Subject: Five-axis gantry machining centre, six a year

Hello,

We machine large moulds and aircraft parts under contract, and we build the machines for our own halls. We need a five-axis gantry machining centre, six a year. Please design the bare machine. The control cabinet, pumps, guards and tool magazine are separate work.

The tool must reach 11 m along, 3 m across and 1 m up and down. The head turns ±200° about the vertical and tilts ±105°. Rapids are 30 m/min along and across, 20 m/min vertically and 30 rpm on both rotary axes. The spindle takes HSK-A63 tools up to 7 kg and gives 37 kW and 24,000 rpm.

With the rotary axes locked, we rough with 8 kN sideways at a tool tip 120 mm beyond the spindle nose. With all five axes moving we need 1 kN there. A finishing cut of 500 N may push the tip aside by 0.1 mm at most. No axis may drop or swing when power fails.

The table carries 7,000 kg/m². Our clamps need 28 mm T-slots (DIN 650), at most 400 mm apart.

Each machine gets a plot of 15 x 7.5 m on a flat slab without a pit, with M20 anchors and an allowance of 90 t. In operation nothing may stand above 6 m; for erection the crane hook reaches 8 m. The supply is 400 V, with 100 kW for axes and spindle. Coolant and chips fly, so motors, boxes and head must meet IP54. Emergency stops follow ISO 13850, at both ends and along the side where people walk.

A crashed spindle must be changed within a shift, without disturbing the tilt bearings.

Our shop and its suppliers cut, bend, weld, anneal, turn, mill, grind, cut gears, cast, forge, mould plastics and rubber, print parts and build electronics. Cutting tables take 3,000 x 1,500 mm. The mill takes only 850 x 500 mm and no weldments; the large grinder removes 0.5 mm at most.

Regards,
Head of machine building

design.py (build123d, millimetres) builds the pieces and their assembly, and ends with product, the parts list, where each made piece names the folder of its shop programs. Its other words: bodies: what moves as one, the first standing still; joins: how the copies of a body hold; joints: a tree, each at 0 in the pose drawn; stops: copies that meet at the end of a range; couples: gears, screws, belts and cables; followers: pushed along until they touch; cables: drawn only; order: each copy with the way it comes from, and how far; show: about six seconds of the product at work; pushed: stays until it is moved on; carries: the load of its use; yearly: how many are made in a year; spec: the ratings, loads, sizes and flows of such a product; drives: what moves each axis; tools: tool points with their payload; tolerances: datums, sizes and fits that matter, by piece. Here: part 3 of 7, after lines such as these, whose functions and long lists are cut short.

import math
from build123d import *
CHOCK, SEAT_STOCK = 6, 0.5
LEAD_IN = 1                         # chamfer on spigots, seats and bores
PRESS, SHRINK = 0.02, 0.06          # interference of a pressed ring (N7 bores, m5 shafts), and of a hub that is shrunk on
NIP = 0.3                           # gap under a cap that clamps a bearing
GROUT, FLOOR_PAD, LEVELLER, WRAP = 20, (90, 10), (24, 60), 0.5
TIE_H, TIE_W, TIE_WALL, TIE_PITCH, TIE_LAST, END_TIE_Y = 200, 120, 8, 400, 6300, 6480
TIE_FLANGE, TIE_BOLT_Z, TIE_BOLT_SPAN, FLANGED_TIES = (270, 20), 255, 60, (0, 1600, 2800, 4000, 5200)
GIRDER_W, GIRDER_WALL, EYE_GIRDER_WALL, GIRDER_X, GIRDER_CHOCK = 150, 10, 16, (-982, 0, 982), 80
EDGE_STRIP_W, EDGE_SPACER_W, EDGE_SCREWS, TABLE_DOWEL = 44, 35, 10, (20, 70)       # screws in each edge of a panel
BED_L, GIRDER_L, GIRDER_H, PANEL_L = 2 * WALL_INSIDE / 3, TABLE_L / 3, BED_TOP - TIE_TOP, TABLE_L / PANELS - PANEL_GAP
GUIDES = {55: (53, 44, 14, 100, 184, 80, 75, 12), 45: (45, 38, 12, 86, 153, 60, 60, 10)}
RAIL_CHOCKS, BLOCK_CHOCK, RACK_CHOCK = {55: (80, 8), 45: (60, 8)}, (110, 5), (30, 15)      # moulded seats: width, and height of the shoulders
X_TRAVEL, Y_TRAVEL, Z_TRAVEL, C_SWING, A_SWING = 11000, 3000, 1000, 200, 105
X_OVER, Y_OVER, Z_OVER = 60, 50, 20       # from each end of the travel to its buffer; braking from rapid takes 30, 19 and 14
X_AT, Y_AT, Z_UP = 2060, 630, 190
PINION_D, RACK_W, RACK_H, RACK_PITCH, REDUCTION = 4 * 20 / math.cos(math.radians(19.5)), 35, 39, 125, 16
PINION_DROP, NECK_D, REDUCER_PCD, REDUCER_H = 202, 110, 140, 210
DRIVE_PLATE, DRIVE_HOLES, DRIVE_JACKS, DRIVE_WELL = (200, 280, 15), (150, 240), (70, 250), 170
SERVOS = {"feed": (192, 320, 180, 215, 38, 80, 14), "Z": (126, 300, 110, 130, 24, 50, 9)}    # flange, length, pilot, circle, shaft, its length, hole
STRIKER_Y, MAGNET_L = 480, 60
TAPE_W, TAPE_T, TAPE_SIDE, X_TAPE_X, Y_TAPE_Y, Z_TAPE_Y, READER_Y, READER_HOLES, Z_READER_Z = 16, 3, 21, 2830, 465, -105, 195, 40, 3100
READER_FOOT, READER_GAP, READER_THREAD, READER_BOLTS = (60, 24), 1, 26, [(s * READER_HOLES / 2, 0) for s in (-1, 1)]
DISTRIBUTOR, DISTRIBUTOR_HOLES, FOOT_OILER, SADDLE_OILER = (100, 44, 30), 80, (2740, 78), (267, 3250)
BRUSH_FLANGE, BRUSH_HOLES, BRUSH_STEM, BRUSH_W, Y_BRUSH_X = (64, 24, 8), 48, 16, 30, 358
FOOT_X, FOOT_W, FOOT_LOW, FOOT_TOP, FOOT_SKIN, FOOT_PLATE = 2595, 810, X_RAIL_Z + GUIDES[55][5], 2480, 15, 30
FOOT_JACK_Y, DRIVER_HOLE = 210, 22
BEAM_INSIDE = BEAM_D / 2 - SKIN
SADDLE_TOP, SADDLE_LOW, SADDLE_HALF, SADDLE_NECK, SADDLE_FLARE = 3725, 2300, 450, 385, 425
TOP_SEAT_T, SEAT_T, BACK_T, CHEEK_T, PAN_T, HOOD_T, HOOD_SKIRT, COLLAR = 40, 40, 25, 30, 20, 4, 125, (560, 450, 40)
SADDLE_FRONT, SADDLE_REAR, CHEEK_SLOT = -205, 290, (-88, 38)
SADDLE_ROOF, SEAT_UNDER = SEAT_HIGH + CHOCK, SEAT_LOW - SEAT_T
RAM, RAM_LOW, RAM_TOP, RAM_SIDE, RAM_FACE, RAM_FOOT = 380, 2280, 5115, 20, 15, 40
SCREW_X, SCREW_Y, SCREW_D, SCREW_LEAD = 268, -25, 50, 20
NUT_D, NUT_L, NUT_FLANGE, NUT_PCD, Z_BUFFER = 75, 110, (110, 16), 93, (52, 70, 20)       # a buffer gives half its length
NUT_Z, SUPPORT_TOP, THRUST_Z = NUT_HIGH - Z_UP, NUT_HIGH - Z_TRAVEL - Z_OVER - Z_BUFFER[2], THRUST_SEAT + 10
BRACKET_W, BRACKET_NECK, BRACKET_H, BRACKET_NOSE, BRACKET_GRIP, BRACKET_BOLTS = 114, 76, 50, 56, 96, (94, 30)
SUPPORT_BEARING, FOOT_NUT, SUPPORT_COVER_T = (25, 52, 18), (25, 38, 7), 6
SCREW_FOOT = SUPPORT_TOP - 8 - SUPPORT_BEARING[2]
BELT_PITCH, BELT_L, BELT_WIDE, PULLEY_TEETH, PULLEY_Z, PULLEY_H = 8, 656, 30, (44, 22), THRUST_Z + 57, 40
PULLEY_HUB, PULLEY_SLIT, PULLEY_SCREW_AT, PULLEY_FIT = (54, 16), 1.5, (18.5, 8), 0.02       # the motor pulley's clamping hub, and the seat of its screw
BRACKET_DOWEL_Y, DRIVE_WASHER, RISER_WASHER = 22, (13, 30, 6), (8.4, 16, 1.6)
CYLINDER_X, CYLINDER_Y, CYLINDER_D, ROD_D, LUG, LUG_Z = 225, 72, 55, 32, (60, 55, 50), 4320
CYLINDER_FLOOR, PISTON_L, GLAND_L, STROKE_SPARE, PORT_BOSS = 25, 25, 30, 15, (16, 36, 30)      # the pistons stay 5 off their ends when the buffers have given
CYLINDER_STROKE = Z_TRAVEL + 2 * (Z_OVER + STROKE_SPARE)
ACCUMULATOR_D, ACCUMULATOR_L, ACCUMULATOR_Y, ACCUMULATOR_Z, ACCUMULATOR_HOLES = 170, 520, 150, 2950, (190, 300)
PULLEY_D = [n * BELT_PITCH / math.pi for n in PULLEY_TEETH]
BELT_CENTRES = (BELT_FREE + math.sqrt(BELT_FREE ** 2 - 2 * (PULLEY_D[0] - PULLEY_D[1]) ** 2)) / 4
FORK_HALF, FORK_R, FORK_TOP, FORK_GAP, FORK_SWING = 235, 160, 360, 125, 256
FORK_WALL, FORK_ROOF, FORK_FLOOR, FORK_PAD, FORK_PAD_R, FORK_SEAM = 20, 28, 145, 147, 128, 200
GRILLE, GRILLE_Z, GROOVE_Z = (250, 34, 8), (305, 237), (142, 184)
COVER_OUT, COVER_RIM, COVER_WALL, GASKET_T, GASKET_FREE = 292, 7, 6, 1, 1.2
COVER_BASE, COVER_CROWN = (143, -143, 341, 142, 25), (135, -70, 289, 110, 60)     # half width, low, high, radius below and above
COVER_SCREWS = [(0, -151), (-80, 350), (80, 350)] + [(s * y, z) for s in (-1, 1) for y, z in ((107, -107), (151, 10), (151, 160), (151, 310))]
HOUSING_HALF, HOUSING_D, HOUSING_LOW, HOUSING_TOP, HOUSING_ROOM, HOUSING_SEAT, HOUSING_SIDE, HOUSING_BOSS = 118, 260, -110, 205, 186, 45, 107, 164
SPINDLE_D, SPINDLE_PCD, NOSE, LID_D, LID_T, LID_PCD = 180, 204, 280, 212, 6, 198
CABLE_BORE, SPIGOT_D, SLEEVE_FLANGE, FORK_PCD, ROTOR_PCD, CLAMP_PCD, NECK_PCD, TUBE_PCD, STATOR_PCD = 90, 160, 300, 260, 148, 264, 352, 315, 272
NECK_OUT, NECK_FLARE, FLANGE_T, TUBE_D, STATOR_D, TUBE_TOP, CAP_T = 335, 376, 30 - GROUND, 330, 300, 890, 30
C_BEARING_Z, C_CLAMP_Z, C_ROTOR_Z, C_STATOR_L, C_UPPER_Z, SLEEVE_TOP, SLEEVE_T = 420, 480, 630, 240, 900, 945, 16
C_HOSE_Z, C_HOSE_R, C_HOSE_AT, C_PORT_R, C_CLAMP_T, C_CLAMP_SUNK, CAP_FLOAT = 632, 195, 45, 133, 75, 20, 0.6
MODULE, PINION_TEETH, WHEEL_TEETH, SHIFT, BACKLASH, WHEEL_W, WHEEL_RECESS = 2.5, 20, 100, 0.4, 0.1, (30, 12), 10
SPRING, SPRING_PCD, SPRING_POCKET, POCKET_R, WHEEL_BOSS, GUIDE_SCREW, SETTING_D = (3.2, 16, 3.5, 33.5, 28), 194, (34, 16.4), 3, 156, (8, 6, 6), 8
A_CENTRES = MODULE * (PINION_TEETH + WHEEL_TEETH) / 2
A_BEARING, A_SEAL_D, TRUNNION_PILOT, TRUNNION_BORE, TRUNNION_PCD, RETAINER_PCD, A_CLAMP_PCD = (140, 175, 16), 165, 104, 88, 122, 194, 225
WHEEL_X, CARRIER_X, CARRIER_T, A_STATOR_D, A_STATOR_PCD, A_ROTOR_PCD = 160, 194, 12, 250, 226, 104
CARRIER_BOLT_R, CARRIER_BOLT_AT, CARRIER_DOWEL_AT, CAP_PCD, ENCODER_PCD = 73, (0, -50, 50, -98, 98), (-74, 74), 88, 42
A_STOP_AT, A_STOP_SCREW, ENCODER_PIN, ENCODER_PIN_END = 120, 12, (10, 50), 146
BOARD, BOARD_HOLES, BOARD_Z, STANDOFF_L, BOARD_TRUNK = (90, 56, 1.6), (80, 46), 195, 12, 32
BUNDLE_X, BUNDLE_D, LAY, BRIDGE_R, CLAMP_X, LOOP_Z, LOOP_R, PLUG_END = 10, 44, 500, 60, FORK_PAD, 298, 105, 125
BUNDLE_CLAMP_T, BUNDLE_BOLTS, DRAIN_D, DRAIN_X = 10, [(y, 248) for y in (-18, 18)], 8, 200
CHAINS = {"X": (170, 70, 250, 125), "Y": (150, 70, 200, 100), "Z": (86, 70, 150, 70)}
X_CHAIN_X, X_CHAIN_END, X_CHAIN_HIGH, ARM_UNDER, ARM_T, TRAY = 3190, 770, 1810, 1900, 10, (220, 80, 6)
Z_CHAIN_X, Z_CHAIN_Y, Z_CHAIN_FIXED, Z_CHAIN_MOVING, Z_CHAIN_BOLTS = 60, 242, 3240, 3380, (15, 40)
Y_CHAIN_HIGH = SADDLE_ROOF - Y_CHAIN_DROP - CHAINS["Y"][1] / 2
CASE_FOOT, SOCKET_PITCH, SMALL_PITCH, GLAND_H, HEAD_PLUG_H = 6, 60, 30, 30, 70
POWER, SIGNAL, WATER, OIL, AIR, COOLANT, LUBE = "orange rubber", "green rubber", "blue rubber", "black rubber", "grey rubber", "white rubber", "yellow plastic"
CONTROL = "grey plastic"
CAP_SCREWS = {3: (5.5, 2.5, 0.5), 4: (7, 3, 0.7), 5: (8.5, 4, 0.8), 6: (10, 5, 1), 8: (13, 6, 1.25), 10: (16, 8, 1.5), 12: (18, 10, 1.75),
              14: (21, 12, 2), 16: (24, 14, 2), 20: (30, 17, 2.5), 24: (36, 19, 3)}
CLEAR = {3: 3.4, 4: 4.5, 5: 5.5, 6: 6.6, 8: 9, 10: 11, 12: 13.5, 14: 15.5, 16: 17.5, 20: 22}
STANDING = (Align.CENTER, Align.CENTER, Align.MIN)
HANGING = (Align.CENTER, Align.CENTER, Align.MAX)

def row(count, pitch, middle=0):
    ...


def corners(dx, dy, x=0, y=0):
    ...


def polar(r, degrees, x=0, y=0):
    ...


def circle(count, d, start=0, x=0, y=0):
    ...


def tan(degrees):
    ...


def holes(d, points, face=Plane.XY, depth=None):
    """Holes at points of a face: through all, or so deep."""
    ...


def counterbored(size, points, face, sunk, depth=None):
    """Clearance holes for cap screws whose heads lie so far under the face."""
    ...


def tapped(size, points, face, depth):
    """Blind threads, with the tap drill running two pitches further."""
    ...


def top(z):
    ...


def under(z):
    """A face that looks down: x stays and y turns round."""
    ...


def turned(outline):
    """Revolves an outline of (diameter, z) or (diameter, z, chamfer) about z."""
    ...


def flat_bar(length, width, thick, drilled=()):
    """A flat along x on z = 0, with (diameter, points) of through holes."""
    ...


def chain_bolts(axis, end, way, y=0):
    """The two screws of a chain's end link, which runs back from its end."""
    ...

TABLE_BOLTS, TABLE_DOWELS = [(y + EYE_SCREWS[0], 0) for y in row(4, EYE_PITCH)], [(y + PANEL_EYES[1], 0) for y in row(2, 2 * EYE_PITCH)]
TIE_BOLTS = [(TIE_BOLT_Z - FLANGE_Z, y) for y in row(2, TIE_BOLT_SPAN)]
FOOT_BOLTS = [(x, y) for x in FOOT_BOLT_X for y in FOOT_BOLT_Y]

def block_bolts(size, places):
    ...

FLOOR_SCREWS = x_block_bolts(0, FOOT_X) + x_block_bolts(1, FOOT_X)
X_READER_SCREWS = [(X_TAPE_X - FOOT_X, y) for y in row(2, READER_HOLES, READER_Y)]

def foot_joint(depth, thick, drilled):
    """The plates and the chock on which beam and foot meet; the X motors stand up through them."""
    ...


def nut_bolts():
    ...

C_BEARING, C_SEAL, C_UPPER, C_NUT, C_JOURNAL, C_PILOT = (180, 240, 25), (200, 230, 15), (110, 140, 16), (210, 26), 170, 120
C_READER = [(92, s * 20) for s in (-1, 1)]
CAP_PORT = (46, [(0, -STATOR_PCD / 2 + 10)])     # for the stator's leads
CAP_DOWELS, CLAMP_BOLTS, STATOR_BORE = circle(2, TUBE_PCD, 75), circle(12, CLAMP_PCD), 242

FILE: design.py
def make_c_cap():
    """Centres the stator, and carries the encoder's read head and the upper bearing, whose own axial play takes up the sleeve's growth.
    It floats in the tube until that bearing has centred it on the sleeve; then it is screwed down and dowelled."""
    low, high, spigot = TUBE_TOP - 7, TUBE_TOP + CAP_T, STATOR_D - CAP_FLOAT
    with BuildPart() as cap:
        turned([(130, low, 0.5), (STATOR_BORE - 0.04, low, 0.5), (STATOR_BORE - 0.04, TUBE_TOP - 4), (spigot, TUBE_TOP - 4, LEAD_IN), (spigot, TUBE_TOP), (TUBE_D, TUBE_TOP, LEAD_IN),
                (TUBE_D, high, LEAD_IN), (C_UPPER[1] - PRESS, high, LEAD_IN), (C_UPPER[1] - PRESS, C_UPPER_Z - 2), (130, C_UPPER_Z - 2, 0.5)])
        holes(CLEAR[6], circle(12, TUBE_PCD))
        holes(8, CAP_DOWELS)
        holes(CLEAR[8], circle(8, STATOR_PCD, 22.5))
        holes(*CAP_PORT)
        tapped(4, C_READER, top(high), 13)
        tapped(3, corners(*BOARD_HOLES[::-1], -108), top(high), 8)
    return cap.part


# ---------------------------------------------------------------- fork
# The origin is the pivot, x is the A axis. The left arm holds the drive, the right the clamp and the lines.

RIB_RADII, RIB_CLEAR, BOARD_PAD, BOARD_PAD_Z = (CARRIER_BOLT_R - 12, CARRIER_BOLT_R + 12), 138, (104, 102), 211       # the rib is slim enough for the floor to feed it
FIXTURE_D, FIXTURE_HOLES = 7, corners(248, 130, 0, 130)       # hold the casting on the mill and are plugged afterwards


def arm_outline(inset=0.0):
    """The fork seen along the A axis, or the room in an arm."""
    r, high = FORK_R - inset, FORK_TOP - (FORK_ROOF if inset else 0)
    with BuildSketch() as outline:
        Circle(r)
        Rectangle(2 * r, high, align=(Align.CENTER, Align.MIN))
        fillet(outline.vertices().group_by(Axis.Y)[-1], 10)
    return outline.sketch


def arm_face(side, x):
    """A face of an arm that looks outward: its x runs along y (turned round on the left), its y up."""
    return Plane((side * x, 0, 0), (0, side, 0), (side, 0, 0))


def round_motor(r, degrees):
    """A place round the A motor's axis, from straight up."""
    return polar(r, 90 - degrees, 0, A_CENTRES)


def fork_gap(depth=FORK_R + 1, drop=FORK_R + 1):
    """The room between the arms, in which the spindle housing swings."""
    with BuildPart() as gap:
        with BuildSketch(Plane.YZ):
            Circle(FORK_SWING)
            Rectangle(2 * FORK_SWING, drop, align=(Align.CENTER, Align.MAX))
            with Locations((0, -drop)):
                Rectangle(2 * depth, 2 * FORK_TOP, align=(Align.CENTER, Align.MIN), mode=Mode.INTERSECT)
        extrude(amount=FORK_GAP, both=True)
        fillet(gap.edges().filter_by(GeomType.CIRCLE), 4)
    return gap.part


def fork_room(stock=0.0, out=FORK_HALF + 1):
    """The rooms in both arms and the way through the bridge, less the pads and the motor's rib."""
    with BuildPart() as room:
        for side in (-1, 1):
            extrude(arm_face(side, FORK_FLOOR) * arm_outline(FORK_WALL), out - FORK_FLOOR)
        with BuildSketch(Plane.YZ):
            with Locations((0, FORK_SEAM + 25)):
                Rectangle(2 * (FORK_R - FORK_WALL), FORK_TOP - FORK_ROOF - FORK_SEAM - 25, align=(Align.CENTER, Align.MIN))
            add(arm_outline(FORK_WALL), mode=Mode.INTERSECT)
            Circle(FORK_SWING + 18, mode=Mode.SUBTRACT)
        extrude(amount=FORK_FLOOR, both=True)
        for side in (-1, 1):
            with BuildSketch(arm_face(side, FORK_FLOOR)):
                Circle(FORK_PAD_R)
                if side > 0:
                    with Locations((0, BOARD_PAD_Z)):
                        RectangleRounded(*BOARD_PAD, 10)
            extrude(amount=FORK_PAD + stock - FORK_FLOOR, mode=Mode.SUBTRACT)
        with BuildSketch(arm_face(-1, FORK_FLOOR)) as rib:
            with Locations((0, A_CENTRES)):
                Circle(RIB_RADII[1])
                Circle(RIB_RADII[0], mode=Mode.SUBTRACT)
            Circle(RIB_CLEAR, mode=Mode.SUBTRACT)
            fillet(rib.vertices(), 5)
        extrude(amount=CARRIER_X + stock - FORK_FLOOR, mode=Mode.SUBTRACT)
    return room.part


def fork_marks():
    """The louvres in the bridge and the seam across the arms, front and back."""
    with BuildPart() as marks:
        for side in (-1, 1):
            face = Plane((0, side * (FORK_R + 1), 0), (-side, 0, 0), (0, side, 0))
            with BuildSketch(face):
                with Locations(*[(0, z) for z in GRILLE_Z]):
                    RectangleRounded(*GRILLE[:2], 10)
            extrude(amount=-GRILLE[2] - 1, taper=20)
            with BuildSketch(Plane.YZ.offset(-FORK_HALF - 20)):
                with Locations((side * FORK_R, FORK_SEAM + 12)):
                    Polygon((side, -7), (side, 7), (-3 * side, 2), (-3 * side, -2), align=None)
            extrude(amount=2 * FORK_HALF + 40, dir=(1, 0, 0))
    return marks.part


def make_fork():
    with BuildPart() as fork:
        with BuildSketch(Plane.YZ):
            Circle(FORK_R)
            Rectangle(2 * FORK_R, FORK_TOP, align=(Align.CENTER, Align.MIN))
        extrude(amount=FORK_HALF, both=True)
        add([fork_gap(), fork_room(), fork_marks()], mode=Mode.SUBTRACT)
        holes(CABLE_BORE, [(0, 0)], top(FORK_TOP), FORK_ROOF + 2)
        holes(SPIGOT_D, [(0, 0)], top(FORK_TOP), 7)
        holes(12, circle(8, FORK_PCD, 22.5), top(FORK_TOP), FORK_ROOF + 2)
        holes(A_SEAL_D, [(0, 0)], arm_face(1, FORK_PAD), 2 * FORK_PAD)
        holes(FIXTURE_D, FIXTURE_HOLES, arm_face(1, FORK_PAD), 2 * FORK_PAD)
        for side in (-1, 1):
            holes(A_BEARING[1], [(0, 0)], arm_face(side, FORK_PAD), A_BEARING[2] - NIP)
            tapped(5, circle(8, RETAINER_PCD, 22.5), arm_face(side, FORK_PAD), 14)
            tapped(5, COVER_SCREWS, arm_face(side, FORK_HALF), 12)
        tapped(8, [round_motor(CARRIER_BOLT_R, a) for a in CARRIER_BOLT_AT], arm_face(-1, CARRIER_X), 20)
        holes(8, [round_motor(CARRIER_BOLT_R, a) for a in CARRIER_DOWEL_AT], arm_face(-1, CARRIER_X), 16)
        holes(8, circle(12, A_CLAMP_PCD, 15), arm_face(1, FORK_PAD), FORK_PAD - FORK_GAP + 1)
        tapped(3, corners(*BOARD_HOLES, 0, BOARD_Z), arm_face(1, FORK_PAD), 8)
        tapped(5, BUNDLE_BOLTS, arm_face(1, FORK_PAD), 12)
        holes(DRAIN_D, [(x, 0) for x in row(2, 2 * DRAIN_X)], under(-FORK_R), FORK_WALL + 1)      # each arm drains at its lowest place
    return fork.part


def cover_section(size, z, inset=0.0):
    half, low, high, r_low, r_high = size
    with BuildSketch(top(z)) as section:
        with Locations((0, (low + high) / 2)):
            Rectangle(2 * (half - inset), high - low - 2 * inset)
        fillet(section.vertices().group_by(Axis.Y)[0], r_low - inset)
        fillet(section.vertices().group_by(Axis.Y)[-1], r_high - inset)
    return section.sketch


COVER_H = COVER_OUT - FORK_HALF - GASKET_T


def cover_rim(inset=0.0):
    with BuildSketch() as rim:
        Circle(FORK_R - inset)
        Rectangle(2 * (FORK_R - inset), FORK_TOP - inset, align=(Align.CENTER, Align.MIN))
        fillet(rim.vertices().group_by(Axis.Y)[-1], 6 - inset)
    return rim.sketch


def cover_block():
    """A dish on a flat rim; z = 0 is the face that seats on the gasket."""
    with BuildPart() as cover:
        loft([cover_rim(), Pos(0, 0, COVER_RIM) * cover_rim(0.25)], ruled=True)
        loft([cover_section(COVER_BASE, COVER_RIM), cover_section(COVER_CROWN, COVER_H)], ruled=True)
        fillet(cover.edges().group_by(Axis.Z)[-1], 4)
    return cover.part


def cover_hollow():
    with BuildPart() as hollow:
        loft([cover_section(COVER_BASE, 0, COVER_WALL), cover_section(COVER_BASE, COVER_RIM, COVER_WALL + 1), cover_section(COVER_CROWN, COVER_H - COVER_WALL, COVER_WALL)], ruled=True)
        fillet(hollow.edges().group_by(Axis.Z)[-1], 3)
    return hollow.part


def make_arm_cover():
    with BuildPart() as cover:
        add(cover_block())
        add(cover_hollow(), mode=Mode.SUBTRACT)
        counterbored(5, COVER_SCREWS, top(COVER_RIM), 1)
    return cover.part


def make_cover_gasket():
    """The cover's screws squeeze it by a sixth."""
    with BuildPart() as gasket:
        with BuildSketch():
            add(cover_rim())
            add(arm_outline(FORK_WALL), mode=Mode.SUBTRACT)
            with Locations(*COVER_SCREWS):
                Circle(3, mode=Mode.SUBTRACT)
        extrude(amount=GASKET_FREE)
    return gasket.part


def housing_groove():
    """The third louvre, across the front and the back of the spindle housing."""
    low, high = GROOVE_Z
    with BuildPart() as groove:
        with BuildSketch(Plane.YZ):
            for side in (-1, 1):
                outline = [(side * (HOUSING_D / 2 + 1), low), (side * (HOUSING_D / 2 + 1), high), (side * (HOUSING_D / 2 - 10), high - 4), (side * (HOUSING_D / 2 - 10), low + 4)]
                Polygon(*outline[::side], align=None)
        extrude(amount=HOUSING_HALF + 20, both=True)
    return groove.part


def drafted_box(half_x, half_y, low, high):
    """A block whose x and z faces draw 1.1 degrees each way from the parting, y = 0; its sizes hold at y = half_y."""
    with BuildPart() as block:
        for y, more in ((-half_y, 0), (0, half_y * tan(1.1)), (half_y, 0)):
            with BuildSketch(Plane.XZ.offset(y)):
                with Locations((0, (low + high) / 2)):
                    Rectangle(2 * (half_x + more), high - low + 2 * more)
        loft(ruled=True)
    return block.part


def make_spindle_housing():
    with BuildPart() as housing:
        add(drafted_box(HOUSING_SIDE, HOUSING_D / 2, HOUSING_LOW, HOUSING_TOP))
        with Locations((0, 0, HOUSING_LOW)):
            Box(2 * HOUSING_HALF, 2 * HOUSING_D, HOUSING_TOP - HOUSING_LOW, align=STANDING, mode=Mode.INTERSECT)
        Cylinder(HOUSING_BOSS / 2, 2 * HOUSING_HALF, rotation=(0, 90, 0))
        add(housing_groove(), mode=Mode.SUBTRACT)
        holes(SPINDLE_D, [(0, 0)])
        holes(HOUSING_ROOM, [(0, 0)], top(HOUSING_TOP - HOUSING_SEAT), HOUSING_TOP - HOUSING_LOW - 2 * HOUSING_SEAT)
        tapped(10, circle(8, SPINDLE_PCD, 22.5), under(HOUSING_LOW), 22)
        tapped(5, circle(4, LID_PCD, 45), top(HOUSING_TOP), 12)
        for side in (-1, 1):
            holes(TRUNNION_PILOT, [(0, 0)], arm_face(side, HOUSING_HALF), 6)
            tapped(10, circle(12, TRUNNION_PCD, 15), arm_face(side, HOUSING_HALF), 19)
        holes(80, [(0, 0)], arm_face(1, HOUSING_HALF), 40)          # for the spindle's plug
        holes(ENCODER_PIN[0] - PRESS, [(0, 0)], arm_face(-1, HOUSING_HALF), 30)         # for the encoder's pin
    return housing.part


def make_housing_lid():
    with BuildPart() as lid:
        Cylinder(LID_D / 2, LID_T, align=STANDING)
        holes(CLEAR[5], circle(4, LID_PCD, 45))
    return lid.part


# ---------------------------------------------------------------- A axis
# Turned about z, which counts outward from the fork's middle.

A_RING_X, WHEEL_LOW = FORK_PAD + NIP, WHEEL_X - WHEEL_RECESS
A_SEAT_X, WHEEL_JOINT, WHEEL_OUT = A_RING_X - A_BEARING[2], WHEEL_LOW + WHEEL_W[0], WHEEL_LOW + sum(WHEEL_W)
RETAINER_D, RETAINER_T, CLAMP_SEAT_T, A_CLAMP_D, A_CLAMP_T, DRUM_D, FINGER_T, SHOULDER_D, BEARING_SPACER_T = 208, 9, 10, 250, 45, 160, 10, 151, 2.5
PINION_BEARING, PINION_SEAT_X, HUB_D, HUB_NECK, HUB_BORE, HUB_PLAY, ROTOR_FLANGE_X, HUB_FLANGE_T, ROTOR_PILOT = (35, 72, 17), 199, 118, 58, 30, 0.02, 252, 7, 84
SHRINK_DISC, HUB_WASHER = (36, 72, 23.5), (8.5, 35, 3)
PLUG_D, PLUG_PCD, PLUG_TUBE, PLUG_FLANGE, PLUG_FLOOR, PLUG_TUBE_PCD, FINGER_PCD, DRUM_SUNK = 70, 60, (80, 86), (116, 4), 6, 102, 142, 10.5
CARRIER_TOP, CARRIER_HUB = CARRIER_X + CARRIER_T, PINION_SEAT_X + 2 * PINION_BEARING[2]
HUB_STEP, HUB_END, A_CLAMP_X = ROTOR_FLANGE_X + 2, ROTOR_FLANGE_X + 20, FORK_PAD + CLAMP_SEAT_T
DRUM_END = A_CLAMP_X + A_CLAMP_T + 2
SPRING_AT, GUIDES_AT, SETTING_AT = range(0, 360, 60), circle(3, SPRING_PCD, 90), circle(3, SPRING_PCD, 30)
# How far the springs have turned the pinion and the outer wheel out of the middle of their play, in degrees
PINION_TURN, WHEEL_TURN = (math.degrees(play / (MODULE * teeth / 2)) for play, teeth in ((-0.95 * BACKLASH, PINION_TEETH), (1.9 * BACKLASH, WHEEL_TEETH)))


def make_trunnion():
    with BuildPart() as trunnion:
        pilot = TRUNNION_PILOT - 0.02
        turned([(TRUNNION_BORE, HOUSING_HALF - 5, LEAD_IN), (pilot, HOUSING_HALF - 5, LEAD_IN), (pilot, HOUSING_HALF), (A_BEARING[0], HOUSING_HALF, LEAD_IN),
                (A_BEARING[0], A_RING_X + BEARING_SPACER_T), (SHOULDER_D, A_RING_X + BEARING_SPACER_T, 0.5), (SHOULDER_D, WHEEL_X, 0.5), (pilot, WHEEL_X), (pilot, WHEEL_OUT - 2, LEAD_IN),
                (TRUNNION_BORE, WHEEL_OUT - 2, 2)])
        holes(CLEAR[10], circle(12, TRUNNION_PCD, 15))
    return trunnion.part


def make_seal_ring():
    """The seal runs on it. With both bearings clamped in the fork and the housing between them, each ring is ground to the gap measured on its side, to 0.01, so that neither bearing is thrust."""
    with BuildPart() as ring:
        turned([(A_BEARING[0] + 0.1, HOUSING_HALF, 0.5), (150, HOUSING_HALF, LEAD_IN), (150, A_SEAT_X, 0.5), (A_BEARING[0] + 0.1, A_SEAT_X, 0.5)])
    return ring.part


def make_bearing_spacer():
    """Ground to what the seal ring and the bearing leave of the trunnion's seat, and 0.02 more: the trunnion then clamps the inner ring where it stands."""
    with BuildPart() as ring:
        Cylinder(SHOULDER_D / 2, BEARING_SPACER_T, align=STANDING)
        holes(A_BEARING[0] + 0.5, [(0, 0)])
    return ring.part


def make_a_retainer():
    """Bears on the bearing's outer ring only, which stands proud of the fork."""
    high = A_RING_X + RETAINER_T
    with BuildPart() as ring:
        turned([(164, A_RING_X, 0.5), (RETAINER_D, A_RING_X, 0.5), (RETAINER_D, high, 0.5), (164, high, 0.5)])
        counterbored(5, circle(8, RETAINER_PCD, 22.5), top(high), 5)
    return ring.part


def make_clamp_seat():
    """Passes the clamp's torque to the fork, round the retainer."""
    with BuildPart() as ring:
        turned([(RETAINER_D + 1, FORK_PAD, 0.5), (A_CLAMP_D, FORK_PAD, LEAD_IN), (A_CLAMP_D, A_CLAMP_X, LEAD_IN), (RETAINER_D + 1, A_CLAMP_X, 0.5)])
        holes(CLEAR[8], circle(12, A_CLAMP_PCD, 15))
    return ring.part


def gear_outline(teeth, shift):
    """Involute teeth of 20 degrees with a profile shift, one on the x axis."""
    pitch = MODULE * teeth / 2
    base, tip, root = pitch * math.cos(math.radians(20)), pitch + (1 + shift) * MODULE, pitch - (1.25 - shift) * MODULE
    thick = MODULE * (math.pi / 2 + 2 * shift * tan(20)) - BACKLASH

    def half_angle(r):
        pressure = math.acos(min(base / r, 1))
        return math.degrees(thick / (2 * pitch) + tan(20) - math.radians(20) - math.tan(pressure) + pressure)

    start, edges = max(base, root + 0.5), []
    radii = [start + (tip - start) * k / 4 for k in range(5)]
    foot = half_angle(start) + math.degrees(0.35 / root)
    for at in row(teeth, 360 / teeth, 180 - 180 / teeth):
        flanks = [[polar(r, at + s * half_angle(r)) for r in radii] for s in (-1, 1)]
        edges += [Edge.make_line(polar(root, at - foot), flanks[0][0]), Edge.make_spline([Vector(p) for p in flanks[0]]),
                  Edge.make_three_point_arc(flanks[0][-1], polar(tip, at), flanks[1][-1]), Edge.make_spline([Vector(p) for p in flanks[1][::-1]]),
                  Edge.make_line(flanks[1][0], polar(root, at + foot)),
                  Edge.make_three_point_arc(polar(root, at + foot), polar(root, at + 180 / teeth), polar(root, at + 360 / teeth - foot))]
    return Face(Wire(edges))


def spring_pockets(side, turn=0.0):
    """The wheels' half pockets: a spring bears on the inner wheel (side -1) with one end and on the outer (1) with the other, at a wall that is relieved in its corners."""
    (length, width), wall = SPRING_POCKET, SPRING[4] / 2
    with BuildSketch(top(WHEEL_JOINT)) as pockets:
        with PolarLocations(SPRING_PCD / 2, len(SPRING_AT), turn):
            with Locations((0, side * (wall - length / 2))):
                RectangleRounded(width, length, POCKET_R)
            with Locations((0, side * (wall - POCKET_R))):
                SlotCenterToCenter(width, 2 * POCKET_R)
    return extrude(pockets.sketch, side * width / 2, mode=Mode.PRIVATE)


def make_inner_wheel():
    """Screwed to the trunnion. Its rim overhangs the retainer, and the outer wheel turns on its boss."""
    with BuildPart() as wheel:
        extrude(Pos(0, 0, WHEEL_LOW) * gear_outline(WHEEL_TEETH, -SHIFT), WHEEL_W[0], dir=(0, 0, 1))
        with Locations((0, 0, WHEEL_JOINT)):
            Cylinder(WHEEL_BOSS / 2, WHEEL_W[1], align=STANDING)
        holes(TRUNNION_PILOT, [(0, 0)])
        with Locations((0, 0, WHEEL_X)):
            Cone(TRUNNION_PILOT / 2 + LEAD_IN, TRUNNION_PILOT / 2, LEAD_IN, align=STANDING, mode=Mode.SUBTRACT)
        holes(RETAINER_D + 4, [(0, 0)], under(WHEEL_LOW), WHEEL_RECESS)
        holes(142, [(0, 0)], top(WHEEL_OUT), WHEEL_RECESS)
        holes(CLEAR[10], circle(12, TRUNNION_PCD, 15))
        add(spring_pockets(-1), mode=Mode.SUBTRACT)
        tapped(GUIDE_SCREW[2], GUIDES_AT, top(WHEEL_JOINT), 12)
        holes(SETTING_D, SETTING_AT)
    return wheel.part


def make_outer_wheel():
    """Three shoulder screws keep it on the boss and leave it free to turn. A pin in the setting holes lines up both wheels' teeth until the pinion is in, and is then drawn."""
    shoulder, long, _ = GUIDE_SCREW
    with BuildPart() as wheel:
        extrude(Pos(0, 0, WHEEL_JOINT) * gear_outline(WHEEL_TEETH, -SHIFT), WHEEL_W[1], dir=(0, 0, 1))
        holes(WHEEL_BOSS + 0.05, [(0, 0)])
        add(spring_pockets(1, -WHEEL_TURN), mode=Mode.SUBTRACT)
        counterbored(shoulder, GUIDES_AT, top(WHEEL_OUT), WHEEL_W[1] - long + 0.05)
        holes(SETTING_D, SETTING_AT)
    return wheel.part


def make_wheel_spring():
    wire, outside, _, _, fitted = SPRING
    with BuildPart() as spring:
        Cylinder(outside / 2, fitted, align=STANDING)
        holes(outside - 2 * wire, [(0, 0)])
    return spring.part


def make_a_pinion():
    with BuildPart() as pinion:
        extrude(Pos(0, 0, WHEEL_LOW - 1) * gear_outline(PINION_TEETH, SHIFT), sum(WHEEL_W) + 2, dir=(0, 0, 1))
        turned([(0, WHEEL_OUT + 1), (42, WHEEL_OUT + 1), (42, PINION_SEAT_X, 0.5), (PINION_BEARING[0], PINION_SEAT_X), (PINION_BEARING[0], CARRIER_HUB - 1, 0.5),
                (HUB_BORE - HUB_PLAY, CARRIER_HUB - 1), (HUB_BORE - HUB_PLAY, HUB_END - 1, LEAD_IN), (0, HUB_END - 1)])
        tapped(8, [(0, 0)], top(HUB_END - 1), 20)
    return pinion.part


def make_rotor_hub():
    """Slides on cold, and the hub screw draws it against the bearings. A shrink disc then squeezes its spigot onto the pinion, and holds 570 N m against the motor's peak of 240.
    The carrier's screws lie outside its flange."""
    low, pilot = ROTOR_FLANGE_X - HUB_FLANGE_T, ROTOR_PILOT - 0.04
    with BuildPart() as hub:
        turned([(HUB_BORE, CARRIER_HUB, LEAD_IN), (46, CARRIER_HUB, 0.5), (46, CARRIER_HUB + 2), (HUB_NECK, CARRIER_HUB + 2, 0.5), (HUB_NECK, low), (HUB_D, low, 0.5),
                (HUB_D, ROTOR_FLANGE_X, 0.5), (pilot, ROTOR_FLANGE_X), (pilot, HUB_STEP, 0.5), (SHRINK_DISC[0], HUB_STEP), (SHRINK_DISC[0], HUB_END, 0.5), (HUB_BORE, HUB_END, 0.5)])
        holes(6, circle(6, A_ROTOR_PCD, 30))
    return hub.part


def make_bearing_cap():
    with BuildPart() as cap:
        Cylinder(50, 6, align=STANDING)
        holes(62, [(0, 0)])
        holes(CLEAR[5], circle(4, CAP_PCD, 45))
    return cap.part


CARRIER_R, CARRIER_BOSS, CARRIER_TONGUE, BOSS_TOP = A_STATOR_D / 2 + 6, 104, 72, CARRIER_HUB - NIP


def carrier_outline():
    with BuildSketch() as outline:
        with Locations((0, A_CENTRES)):
            Circle(CARRIER_R)
        SlotCenterPoint((0, 30), (0, 0), CARRIER_TONGUE)
        fillet([v for v in outline.vertices() if 10 < v.Y < 40 and abs(v.X) > 10], 12)
    return outline.sketch


def make_motor_carrier():
    """Holds the A stator and the pinion's bearings; its tongue reaches down to the encoder on the A axis."""
    motor = (0, A_CENTRES)
    with BuildPart() as carrier:
        extrude(Pos(0, 0, CARRIER_X) * carrier_outline(), CARRIER_T)
        with BuildSketch(top(CARRIER_TOP)):
            with Locations(motor):
                Circle(CARRIER_R)
                Circle(A_STATOR_D / 2, mode=Mode.SUBTRACT)
        extrude(amount=4)
        with Locations((*motor, CARRIER_TOP)):
            Cylinder(CARRIER_BOSS / 2, BOSS_TOP - CARRIER_TOP, align=STANDING)
        holes(62, [motor])
        holes(PINION_BEARING[1], [motor], top(BOSS_TOP), BOSS_TOP - PINION_SEAT_X)
        tapped(5, circle(4, CAP_PCD, 45, *motor), top(BOSS_TOP), 12)
        holes(CLEAR[8], [round_motor(CARRIER_BOLT_R, a) for a in CARRIER_BOLT_AT])
        holes(8, [round_motor(CARRIER_BOLT_R, a) for a in CARRIER_DOWEL_AT])
        counterbored(5, circle(8, A_STATOR_PCD, 22.5, 0, -A_CENTRES), under(CARRIER_X), 5.5)
        holes(CLEAR[4], circle(3, ENCODER_PCD, -90))
        holes(12, [(0, 0)])         # for the encoder's central screw, and then its cable
    return carrier.part


def make_clamp_drum():
    with BuildPart() as drum:
        turned([(TRUNNION_PILOT, WHEEL_X, LEAD_IN), (DRUM_D, WHEEL_X, LEAD_IN), (DRUM_D, DRUM_END, LEAD_IN), (TRUNNION_BORE, DRUM_END, LEAD_IN),
                (TRUNNION_BORE, WHEEL_OUT - 1, 0.5), (TRUNNION_PILOT, WHEEL_OUT - 1)])
        counterbored(10, circle(12, TRUNNION_PCD, 15), top(DRUM_END), DRUM_SUNK)
        tapped(4, circle(4, PLUG_TUBE_PCD), top(DRUM_END), 9)
        tapped(8, circle(6, FINGER_PCD), top(DRUM_END), 18)
    return drum.part


def make_plug_tube():
    """Carries the spindle's plug through the trunnion and holds it in its socket. To change the spindle, the right cover and this tube's four screws come off;
    two of them, in the flange's threads, push the plug out, and the tube is drawn back by 25."""
    (bore, outside), (flange, thick), mouth = PLUG_TUBE, PLUG_FLANGE, BUNDLE_D + 4
    with BuildPart() as tube:
        turned([(mouth, PLUG_END, 0.5), (outside, PLUG_END, LEAD_IN), (outside, DRUM_END), (flange, DRUM_END, 0.5), (flange, DRUM_END + thick, 0.5),
                (bore, DRUM_END + thick, 2), (bore, PLUG_END + PLUG_FLOOR), (mouth, PLUG_END + PLUG_FLOOR, LEAD_IN)])
        holes(CLEAR[4], circle(4, PLUG_PCD, 45) + circle(4, PLUG_TUBE_PCD))
        holes(4, circle(2, PLUG_TUBE_PCD, 60))
    return tube.part


def make_stop_finger():
    """Meets the head of a stop screw on the clamp two degrees past each end of the swing."""
    width = 2 * (A_CLAMP_PCD / 2 * math.sin(math.radians(A_STOP_AT - A_SWING - 2)) - CAP_SCREWS[A_STOP_SCREW][0] / 2)
    with BuildPart() as finger:
        with BuildSketch():
            Circle(92)
            Rectangle(width, 124, align=(Align.CENTER, Align.MAX))
            Circle(PLUG_FLANGE[0] / 2 + 1, mode=Mode.SUBTRACT)
        extrude(amount=FINGER_T)
        holes(CLEAR[8], circle(6, FINGER_PCD))
    return finger.part


def make_sensor_board():
    """Feeds four 24 V sensors from one trunk cable, and shows their states."""
    with BuildPart() as board:
        with BuildSketch():
            RectangleRounded(*BOARD[:2], 3)
        extrude(amount=BOARD[2])
        holes(3.2, corners(*BOARD_HOLES))
    return board.part


# ---------------------------------------------------------------- bought parts, to their catalogue sizes

def make_cap_screw(d, length):
    head, key, _ = CAP_SCREWS[d]
    with BuildPart() as screw:
        turned([(0, -length), (d, -length, min(0.6, 0.12 * d)), (d, 0), (head, 0), (head, d, d / 10), (0, d)])
        with BuildSketch(top(d)):
            RegularPolygon(key / 2, 6, major_radius=False)
        extrude(amount=-0.55 * d, mode=Mode.SUBTRACT)
    return screw.part


def make_levelling_screw():
    d, length = LEVELLER
    with BuildPart() as screw:
        turned([(0, -length), (d, -length, 0.6), (d, 0), (0, 0)])
        with BuildSketch():
            RegularPolygon(18, 6, major_radius=False)
        extrude(amount=15)
    return screw.part


def make_dowel(d, length):
    with BuildPart() as pin:
        turned([(0, 0), (d, 0, d / 10), (d, length, d / 10), (0, length)])
    return pin.part


def make_pull_dowel():
    """ISO 8735, with its thread in the upper end."""
    with BuildPart() as pin:
        add(make_dowel(*ENCODER_PIN))
        holes(6, [(0, 0)], top(ENCODER_PIN[1]), 12)
    return pin.part

def make_shoulder_screw(d, long, thread):
    """ISO 7379; z = 0 is the shoulder's seat."""
    head, high, key, reach = {16: (24, 11, 8, 18), 8: (13, 5.5, 4, 11)}[d]
    with BuildPart() as screw:
        turned([(0, -reach), (thread, -reach, 0.6), (thread, 0), (d, 0), (d, long), (head, long), (head, long + high, d / 16), (0, long + high)])
        with BuildSketch(top(long + high)):
            RegularPolygon(key / 2, 6, major_radius=False)
        extrude(amount=-0.55 * high, mode=Mode.SUBTRACT)
    return screw.part


def make_ring(inside, outside, height, edge=0.6):
    """A bearing ring, seal, nut, washer or buffer on z = 0."""
    with BuildPart() as ring:
        turned([(inside, 0, edge), (outside, 0, edge), (outside, height, edge), (inside, height, edge)])
    return ring.part


def make_seal(size):
    """A lip seal as fitted; its rubber jacket is 0.3 over the bore."""
    return make_ring(size[0], size[1] + 0.3, size[2])


def make_grommet(hole):
    """Lines a hole in a plate of 30 or more; its collar lies on z = 0."""
    with BuildPart() as bush:
        turned([(hole - 8, -29, 1), (hole + 0.3, -29, 1), (hole + 0.3, 0), (hole + 8, 0), (hole + 8, 3, 1), (hole - 8, 3, 1)])
    return bush.part


def make_sealing_plug():    # an expansion plug, drawn as it sits after setting and without its ball
    return make_dowel(FIXTURE_D + 0.09, 8)


def make_inner_ring(size):
    bore, outside, width = size
    return make_ring(bore, (bore + outside) / 2 - 0.5, width)


def make_outer_ring(size):
    bore, outside, width = size
    return make_ring((bore + outside) / 2 + 0.5, outside, width)


def rail_section(size, play=0.0):
    """The waisted section of a roller rail."""
    width, height = GUIDES[size][:2]
    half = [(width / 2, 0), (width / 2, 0.28 * height), (width / 2 - 7, 0.42 * height), (width / 2 - 7, 0.55 * height), (width / 2, 0.7 * height),
            (width / 2, 0.87 * height), (width / 2 - 6, height)]
    half = [(y + play, z + play * (z == height)) for y, z in half]
    return Plane.YZ * Face(Wire.make_polygon(half + [(-y, z) for y, z in half[::-1]]))


def make_rail(size, length, bolts):
    _, height, screw, *_ = GUIDES[size]
    with BuildPart() as rail:
        extrude(rail_section(size), length / 2, both=True)
        counterbored(screw, [(x, 0) for x in bolts], top(height), screw + 6)
    return rail.part


def make_block(size):
    """A runner block with its end wipers; z = 0 is the rail's seat."""
    _, _, _, width, length, height, span, screw = GUIDES[size]
    with BuildPart() as block:
        with Locations((0, 0, 10)):
            Box(0.7 * length, width, height - 10, align=STANDING)
            Box(length, width - 4, height - 13, align=STANDING)
        extrude(rail_section(size, 0.1), length, both=True, mode=Mode.SUBTRACT)
        holes(screw, corners(span, span), top(height), 22)
    return block.part


def make_rail_chock(size, length, bolts, tape=0):
    """The moulded seat of a rail, with a shoulder on each side; it runs on under a scale that lies at y = tape."""
    width, shoulder = RAIL_CHOCKS[size]
    with BuildPart() as chock:
        with BuildSketch(Plane.YZ):
            Rectangle(width, CHOCK + shoulder, align=(Align.CENTER, Align.MIN))
            if tape:
                with Locations((tape, 0)):
                    Rectangle(2 * TAPE_SIDE, CHOCK, align=(Align.CENTER, Align.MIN))
                with Locations((tape / 2, 0)):
                    Rectangle(abs(tape), CHOCK, align=(Align.CENTER, Align.MIN))
            with Locations((0, CHOCK)):
                Rectangle(GUIDES[size][0], shoulder, align=(Align.CENTER, Align.MIN), mode=Mode.SUBTRACT)
        extrude(amount=length / 2, both=True)
        holes(CLEAR[GUIDES[size][2]], [(x, 0) for x in bolts])
    return chock.part


def make_rack_chock(length, bolts):
    """The moulded seat of a rack; its shoulder takes the teeth's push."""
    width, shoulder = RACK_CHOCK
    with BuildPart() as chock:
        with BuildSketch(Plane.YZ):
            with Locations((RACK_W / 2, 0)):
                Rectangle(RACK_W - 5, CHOCK, align=(Align.MAX, Align.MIN))
                Rectangle(width, CHOCK + shoulder, align=Align.MIN)
        extrude(amount=length / 2, both=True)
        holes(CLEAR[8], [(x, 0) for x in bolts])
    return chock.part


def make_block_chock():
    """Paste on an X or a Y block, into which foot, saddle or yoke is set; what is squeezed out makes a shoulder on each side."""
    width, shoulder = BLOCK_CHOCK
    with BuildPart() as chock:
        with Locations((0, 0, -shoulder)):
            Box(width, width, CHOCK + shoulder, align=STANDING)
            Box(width, GUIDES[55][3], shoulder, align=STANDING, mode=Mode.SUBTRACT)
        holes(CLEAR[12], block_bolts(55, [(0, 0)]))
    return chock.part


def make_z_block_chock():
    return flat_bar(100, GUIDES[45][3], CHOCK, [(CLEAR[10], block_bolts(45, [(0, 0)]))])


def make_bracket_chock():
    return flat_bar(BRACKET_H, BRACKET_W, CHOCK, [(CLEAR[10], corners(*BRACKET_BOLTS[::-1])), (16, [(0, y) for y in row(2, 2 * BRACKET_DOWEL_Y)])])


def make_foot_chock():
    return foot_joint(2 * BEAM_INSIDE, CHOCK, [(CLEAR[20], FOOT_BOLTS), (DRIVER_HOLE, FLOOR_SCREWS + X_READER_SCREWS)])


def make_drive_chock():
    return flat_bar(*DRIVE_PLATE[:2], CHOCK, [(DRIVE_WELL, [(0, 0)]), (CLEAR[12], corners(*DRIVE_HOLES))])


def make_tie_chock():
    return flat_bar(TIE_FLANGE[0], TIE_W, CHOCK, [(CLEAR[20], TIE_BOLTS)])


def make_girder_chock():
    return flat_bar(GIRDER_L, GIRDER_CHOCK, CHOCK)


def make_eye_chock():
    return flat_bar(GIRDER_L, GIRDER_CHOCK, CHOCK, [(CLEAR[16], TABLE_BOLTS), (TABLE_DOWEL[0], TABLE_DOWELS)])


def make_distributor():
    return flat_bar(*DISTRIBUTOR, [(CLEAR[6], [(x, 0) for x in row(2, DISTRIBUTOR_HOLES)])])


def make_oil_brush():
    """Hangs in line with the pinions; z = 0 is screwed under their plate, and the bristles point to -x, into the rack's teeth."""
    length, width, thick = BRUSH_FLANGE
    drop = PINION_DROP - CHOCK - FOOT_PLATE
    with BuildPart() as brush:
        Box(width, length, thick, align=HANGING)
        Cylinder(BRUSH_STEM / 2, drop, align=HANGING)
        with Locations((width / 2, 0, -drop)):
            Box(width / 2 + PINION_D / 2, BRUSH_W, RACK_H, align=(Align.MAX, Align.CENTER, Align.MIN))
        holes(CLEAR[6], [(0, y) for y in row(2, BRUSH_HOLES)], depth=thick)
    return brush.part


def make_rack(length, bolts):
    # A line of 2000 lengths, drawn as one and to its pitch line
    with BuildPart() as rack:
        Box(length, RACK_W, RACK_H, align=STANDING)
        counterbored(8, [(x, 0) for x in bolts], top(RACK_H), 9)
    return rack.part


def make_rack_pinion():
    # Shrunk onto the reducer's shaft, where it holds 2000 N m. Drawn to its pitch circle
    with BuildPart() as pinion:
        turned([(40 - SHRINK, -PINION_DROP, 1), (PINION_D, -PINION_DROP, 2), (PINION_D, RACK_H - PINION_DROP, 2), (60, RACK_H - PINION_DROP),
                (60, RACK_H + 8 - PINION_DROP), (40 - SHRINK, RACK_H + 8 - PINION_DROP)])
    return pinion.part


def make_reducer_case():
    """z = 0 is the underside of the drive plate."""
    flange, _, pilot, pcd, *_ = SERVOS["feed"]
    seat = DRIVE_PLATE[2]
    with BuildPart() as case:
        turned([(60.2, -145), (NECK_D, -145, 3), (NECK_D, seat), (164, seat, 2), (164, 60), (150, 64), (150, 140), (164, 144), (164, REDUCER_H - 30),
                (124, REDUCER_H - 30), (124, 40), (60.2, 40)])
        with BuildSketch(top(REDUCER_H - 30)):
            RectangleRounded(flange, flange, 14)
            Circle(62, mode=Mode.SUBTRACT)
        extrude(amount=30)
        holes(pilot, [(0, 0)], top(REDUCER_H), 5)
        holes(12, circle(4, pcd, 45), top(REDUCER_H), 24)
        holes(10, circle(8, REDUCER_PCD, 22.5), under(seat), 22)
    return case.part


def make_reducer_output():
    neck = RACK_H + 8 - PINION_DROP
    with BuildPart() as shaft:
        turned([(0, -PINION_DROP), (40, -PINION_DROP, 1), (40, neck), (60, neck), (60, 40.2), (120, 40.2), (120, 110), (0, 110)])
    return shaft.part


def make_reducer_input():
    shaft, reach = SERVOS["feed"][4:6]
    with BuildPart() as sun:
        turned([(0, 110.2), (30, 110.2), (30, 122), (70, 122), (70, 190), (shaft - PRESS, 190, 1), (shaft - PRESS, REDUCER_H - reach - 1), (0, REDUCER_H - reach - 1)])
    return sun.part


def make_servo(kind):
    """Case with stator, brake and encoder: the flange lies on z = 0 and the shaft points down. The socket is on the end."""
    flange, length, pilot, pcd, shaft, _, hole = SERVOS[kind]
    with BuildPart() as case:
        with BuildSketch():
            RectangleRounded(flange, flange, 10)
        extrude(amount=14)
        with BuildSketch(top(14)) as body:
            Rectangle(flange - 2, flange - 2)
            chamfer(body.vertices(), 0.35 * flange)
        extrude(amount=length - 74)
        turned([(0, -3.5), (pilot, -3.5, 0.5), (pilot, length - 60), (0.8 * flange, length - 60), (0.8 * flange, length - 20, 6), (34, length - 20), (34, length, 1), (0, length)])
        holes(shaft + 2.2, [(0, 0)], top(30), 40)
        holes(0.55 * flange + 1, [(0, 0)], top(length - 90), length - 120)
        holes(hole, circle(4, pcd, 45), top(14), 14)
    return case.part


def make_servo_rotor(kind):
    flange, length, _, _, shaft, reach, _ = SERVOS[kind]
    with BuildPart() as rotor:
        turned([(0, -reach), (shaft, -reach, 1), (shaft, 0), (shaft + 2, 0), (shaft + 2, 30.2), (0.55 * flange, 30.2), (0.55 * flange, length - 90.2), (0, length - 90.2)])
    return rotor.part


def make_buffer(d, length, stud):
    with BuildPart() as buffer:
        turned([(0, -2 * stud), (stud, -2 * stud, 0.6), (stud, 0), (d, 0), (d, length, d / 10), (0, length)])
    return buffer.part


def make_scale_tape(length):
    return flat_bar(length, TAPE_W, TAPE_T)


def make_reader(size):
    """A read head on a pedestal that ends level with the guide's blocks, at z = 0; its face hangs over the tape."""
    drop = GUIDES[size][5] - TAPE_T - READER_GAP
    with BuildPart() as head:
        Box(*READER_FOOT, drop, align=HANGING)
        with Locations((0, 0, -drop)):
            Box(90, READER_FOOT[1], 26, align=STANDING)
        holes(8, READER_BOLTS, depth=READER_THREAD)
    return head.part


def make_reader_shim():
    """Takes up what the blocks' chocks turned out to be. It is peeled until a foil of the read head's gap just passes over the tape."""
    return flat_bar(*READER_FOOT, CHOCK, [(CLEAR[8], READER_BOLTS)])


def make_limit_magnet():
    return flat_bar(MAGNET_L, 10, TAPE_T)


def make_ball_screw():
    """The ends are machined for the bearings, their lock nuts (M25 x 1.5 and M35 x 1.5) and the pulley."""
    with BuildPart() as screw:
        turned([(0, SCREW_FOOT - 9), (25, SCREW_FOOT - 9, 1), (25, SCREW_FOOT + SUPPORT_BEARING[2]),
                (32, SCREW_FOOT + SUPPORT_BEARING[2]), (32, SUPPORT_TOP + 1), (SCREW_D, SUPPORT_TOP + 1, 2), (SCREW_D, THRUST_Z, 2),
                (35, THRUST_Z), (35, PULLEY_Z, 1), (30, PULLEY_Z), (30, PULLEY_Z + PULLEY_H, 1), (0, PULLEY_Z + PULLEY_H)])
    return screw.part


def make_ball_nut():
    with BuildPart() as nut:
        turned([(SCREW_D + 0.2, 0), (NUT_FLANGE[0], 0, 1), (NUT_FLANGE[0], NUT_FLANGE[1], 1), (NUT_D, NUT_FLANGE[1]), (NUT_D, NUT_L, 1), (SCREW_D + 0.2, NUT_L)])
        holes(CLEAR[10], nut_bolts())
    return nut.part


def pulley_rim(which):
    # An 8M pulley with flanges; its teeth and the belt's aren't drawn
    d = PULLEY_D[which] - 2
    return [(d + 10, 0), (d + 10, 3), (d, 4), (d, PULLEY_H - 4), (d + 10, PULLEY_H - 3), (d + 10, PULLEY_H)]


def make_screw_pulley():
    bore = 30 - PRESS
    with BuildPart() as pulley:
        turned([(bore, 0, 0.8), *pulley_rim(0), (bore, PULLEY_H, 0.8)])
    return pulley.part


PULLEY_SCREW_SEAT = Plane((*PULLEY_SCREW_AT, -(PULLEY_HUB[1] + PULLEY_SLIT) / 2), (1, 0, 0), (0, 1, 0))


def make_motor_pulley():
    """Slides onto the motor's shaft, so that the motor's bearings and encoder take no press. One M6 screw at 16 N m draws its slit hub shut,
    which then holds 75 N m against the motor's peak of 30."""
    bore, (hub, long), jaw = SERVOS["Z"][4] + PULLEY_FIT, PULLEY_HUB, PULLEY_SCREW_AT[1]
    with BuildPart() as pulley:
        turned([(bore, -long, 0.8), (hub, -long, 0.5), (hub, 0), *pulley_rim(1), (bore, PULLEY_H, 0.8)])
        Box(hub, PULLEY_SLIT, long, align=(Align.MIN, Align.CENTER, Align.MAX), mode=Mode.SUBTRACT)
        Box(hub, hub + 2, PULLEY_SLIT, align=(Align.MIN, Align.CENTER, Align.MAX), mode=Mode.SUBTRACT)
        holes(CAP_SCREWS[6][0] + 1, [(0, 0)], PULLEY_SCREW_SEAT.offset(hub / 2), hub / 2)
        holes(CLEAR[6], [(0, 0)], PULLEY_SCREW_SEAT, jaw)
        holes(6, [(0, 0)], PULLEY_SCREW_SEAT, hub)
    return pulley.part


def make_belt():
    """From the screw's axis along x to the motor's."""
    def loop(extra):
        big, small = (d / 2 - 1 + extra for d in PULLEY_D)
        lean = math.degrees(math.acos((big - small) / BELT_CENTRES))
        a, b, c, d = polar(big, lean), polar(big, -lean), polar(small, -lean, BELT_CENTRES), polar(small, lean, BELT_CENTRES)
        return Wire([Edge.make_three_point_arc(a, (-big, 0), b), Edge.make_line(b, c), Edge.make_three_point_arc(c, (BELT_CENTRES + small, 0), d), Edge.make_line(d, a)])

    with BuildPart() as belt:
        extrude(Face(loop(4), [loop(0)]), BELT_WIDE, dir=(0, 0, 1))
    return belt.part


PAN_TOP = SADDLE_LOW + PAN_T
BORE_LOW = PAN_TOP + CYLINDER_FLOOR
BORE_HIGH = BORE_LOW + CYLINDER_STROKE + PISTON_L


def make_cylinder_barrel():
    """The oil port, G 1/2, looks up from a boss beside the foot, toward +x."""
    reach, boss = math.hypot(*PORT_BOSS[:2]), PORT_BOSS[2]
    with BuildPart() as barrel:
        with BuildSketch(top(PAN_TOP)):
            with Locations((reach / 2, 0)):
                SlotCenterToCenter(reach, boss)
        extrude(amount=CYLINDER_FLOOR)
        turned([(0, PAN_TOP), (CYLINDER_D, PAN_TOP, 1), (CYLINDER_D, BORE_HIGH + GLAND_L, 2), (ROD_D + 0.2, BORE_HIGH + GLAND_L), (ROD_D + 0.2, BORE_HIGH), (40.2, BORE_HIGH),
                (40.2, BORE_LOW), (0, BORE_LOW)])
        holes(10, [(0, 0)], under(PAN_TOP), 17)
    return barrel.part


def make_cylinder_rod():
    low = BORE_LOW + STROKE_SPARE + Z_OVER + Z_TRAVEL - Z_UP
    with BuildPart() as rod:
        turned([(0, low), (40, low), (40, low + PISTON_L), (ROD_D, low + PISTON_L), (ROD_D, LUG_Z, 1), (20, LUG_Z), (20, LUG_Z + 35, 1), (0, LUG_Z + 35)])
    return rod.part


def make_accumulator():
    """Lies along y on its foot, z = 0, with the oil port toward -y."""
    r, half = ACCUMULATOR_D / 2, ACCUMULATOR_L / 2
    with BuildPart() as vessel:
        Box(ACCUMULATOR_HOLES[0] + 26, ACCUMULATOR_HOLES[1] + 30, 8, align=STANDING)
        with Locations(Location((0, 0, r + 4), (90, 0, 0))):
            Cylinder(r, ACCUMULATOR_L - 2 * r)
            Cylinder(22, ACCUMULATOR_L + 50)
            with Locations((0, 0, half - r), (0, 0, r - half)):
                Sphere(r - 1)
        holes(CLEAR[10], corners(*ACCUMULATOR_HOLES))
    return vessel.part


def make_chain(axis, lower, upper):
    """An energy chain: the bend's centre is the origin, the runs go toward +x, `lower` at -y and `upper` at +y; z is across."""
    width, height, r, pitch = CHAINS[axis]

    def band(thick, past):
        with BuildSketch() as run:
            Circle(r + thick / 2)
            Circle(r - thick / 2, mode=Mode.SUBTRACT)
            Rectangle(2 * r, 4 * r, align=(Align.MIN, Align.CENTER), mode=Mode.SUBTRACT)
            for y, length in ((-r, lower), (r, upper)):
                with Locations((0, y)):
                    Rectangle(length + past, thick, align=(Align.MIN, Align.CENTER))
        return run.sketch

    with BuildPart() as chain:
        extrude(band(height, 0), width / 2, both=True)
        extrude(band(height - 10, 1), width / 2 - 7, both=True, mode=Mode.SUBTRACT)
        with BuildSketch():
            with Locations(*[(length - 50 - (k + 0.3) * pitch, y) for y, length in ((-r, lower), (r, upper)) for k in range(int((length - 50) / pitch))]):
                Rectangle(0.6 * pitch, height + 2)
            with PolarLocations(r, round(math.pi * r / pitch), 90 + math.degrees(pitch / r) / 2, 180):
                Rectangle(height + 6, 0.5 * pitch)
        extrude(amount=width / 2 - 7, both=True, mode=Mode.SUBTRACT)
        face, bolts = chain_foot(axis, lower, upper)
        with Locations(face), Locations(*bolts):
            Box(30, 22, 12 if axis == "Z" else 8, align=HANGING)
        holes(6, bolts, face, 12)
    return chain.part


def chain_foot(axis, lower, upper):
    """The face and the screws by which a chain's fixed end is held."""
    _, height, r, _ = CHAINS[axis]
    if axis == "Z":
        return Plane((0, r, SADDLE_REAR - Z_CHAIN_Y)), [(upper - x, 0) for x in Z_CHAIN_BOLTS]
    return Plane((0, -r - height / 2, 0), (1, 0, 0), (0, -1, 0)), chain_bolts(axis, lower, -1)


CHAIN_ENDS = {"X": (ARM_UNDER - X_CHAIN_HIGH - CHAINS["X"][1] / 2, chain_bolts("X", -25, 1)), "Y": (SADDLE_ROOF - Y_CHAIN_HIGH - CHAINS["Y"][1] / 2, chain_bolts("Y", -25, 1)),
              "Z": (Z_CHAIN_Y - CHAINS["Z"][0] / 2 - RAM / 2, [(x - 25, 0) for x in Z_CHAIN_BOLTS])}


def make_chain_end(axis):
    """The bracket on a chain's moving end; z = 0 is screwed to the slide."""
    thick, bolts = CHAIN_ENDS[axis]
    with BuildPart() as bracket:
        Box(50, CHAINS[axis][axis == "Z"], thick - 0.2, align=HANGING)
        holes(5 if axis == "Z" else 6, bolts, depth=20)
    return bracket.part


def is_electric(line):
    return line[1] in (POWER, SIGNAL, CONTROL)


def plug_length(d):
    return 80 if d > 10 else 50


def base_socket(line):
    """A line's box on the connector plate, and its place there; y counts downward."""
    name, rows = ("Base box", 4) if is_electric(line) else ("Base manifold", 2)
    return name, row(6, SOCKET_PITCH)[line[4]], row(rows, SOCKET_PITCH)[line[5]]
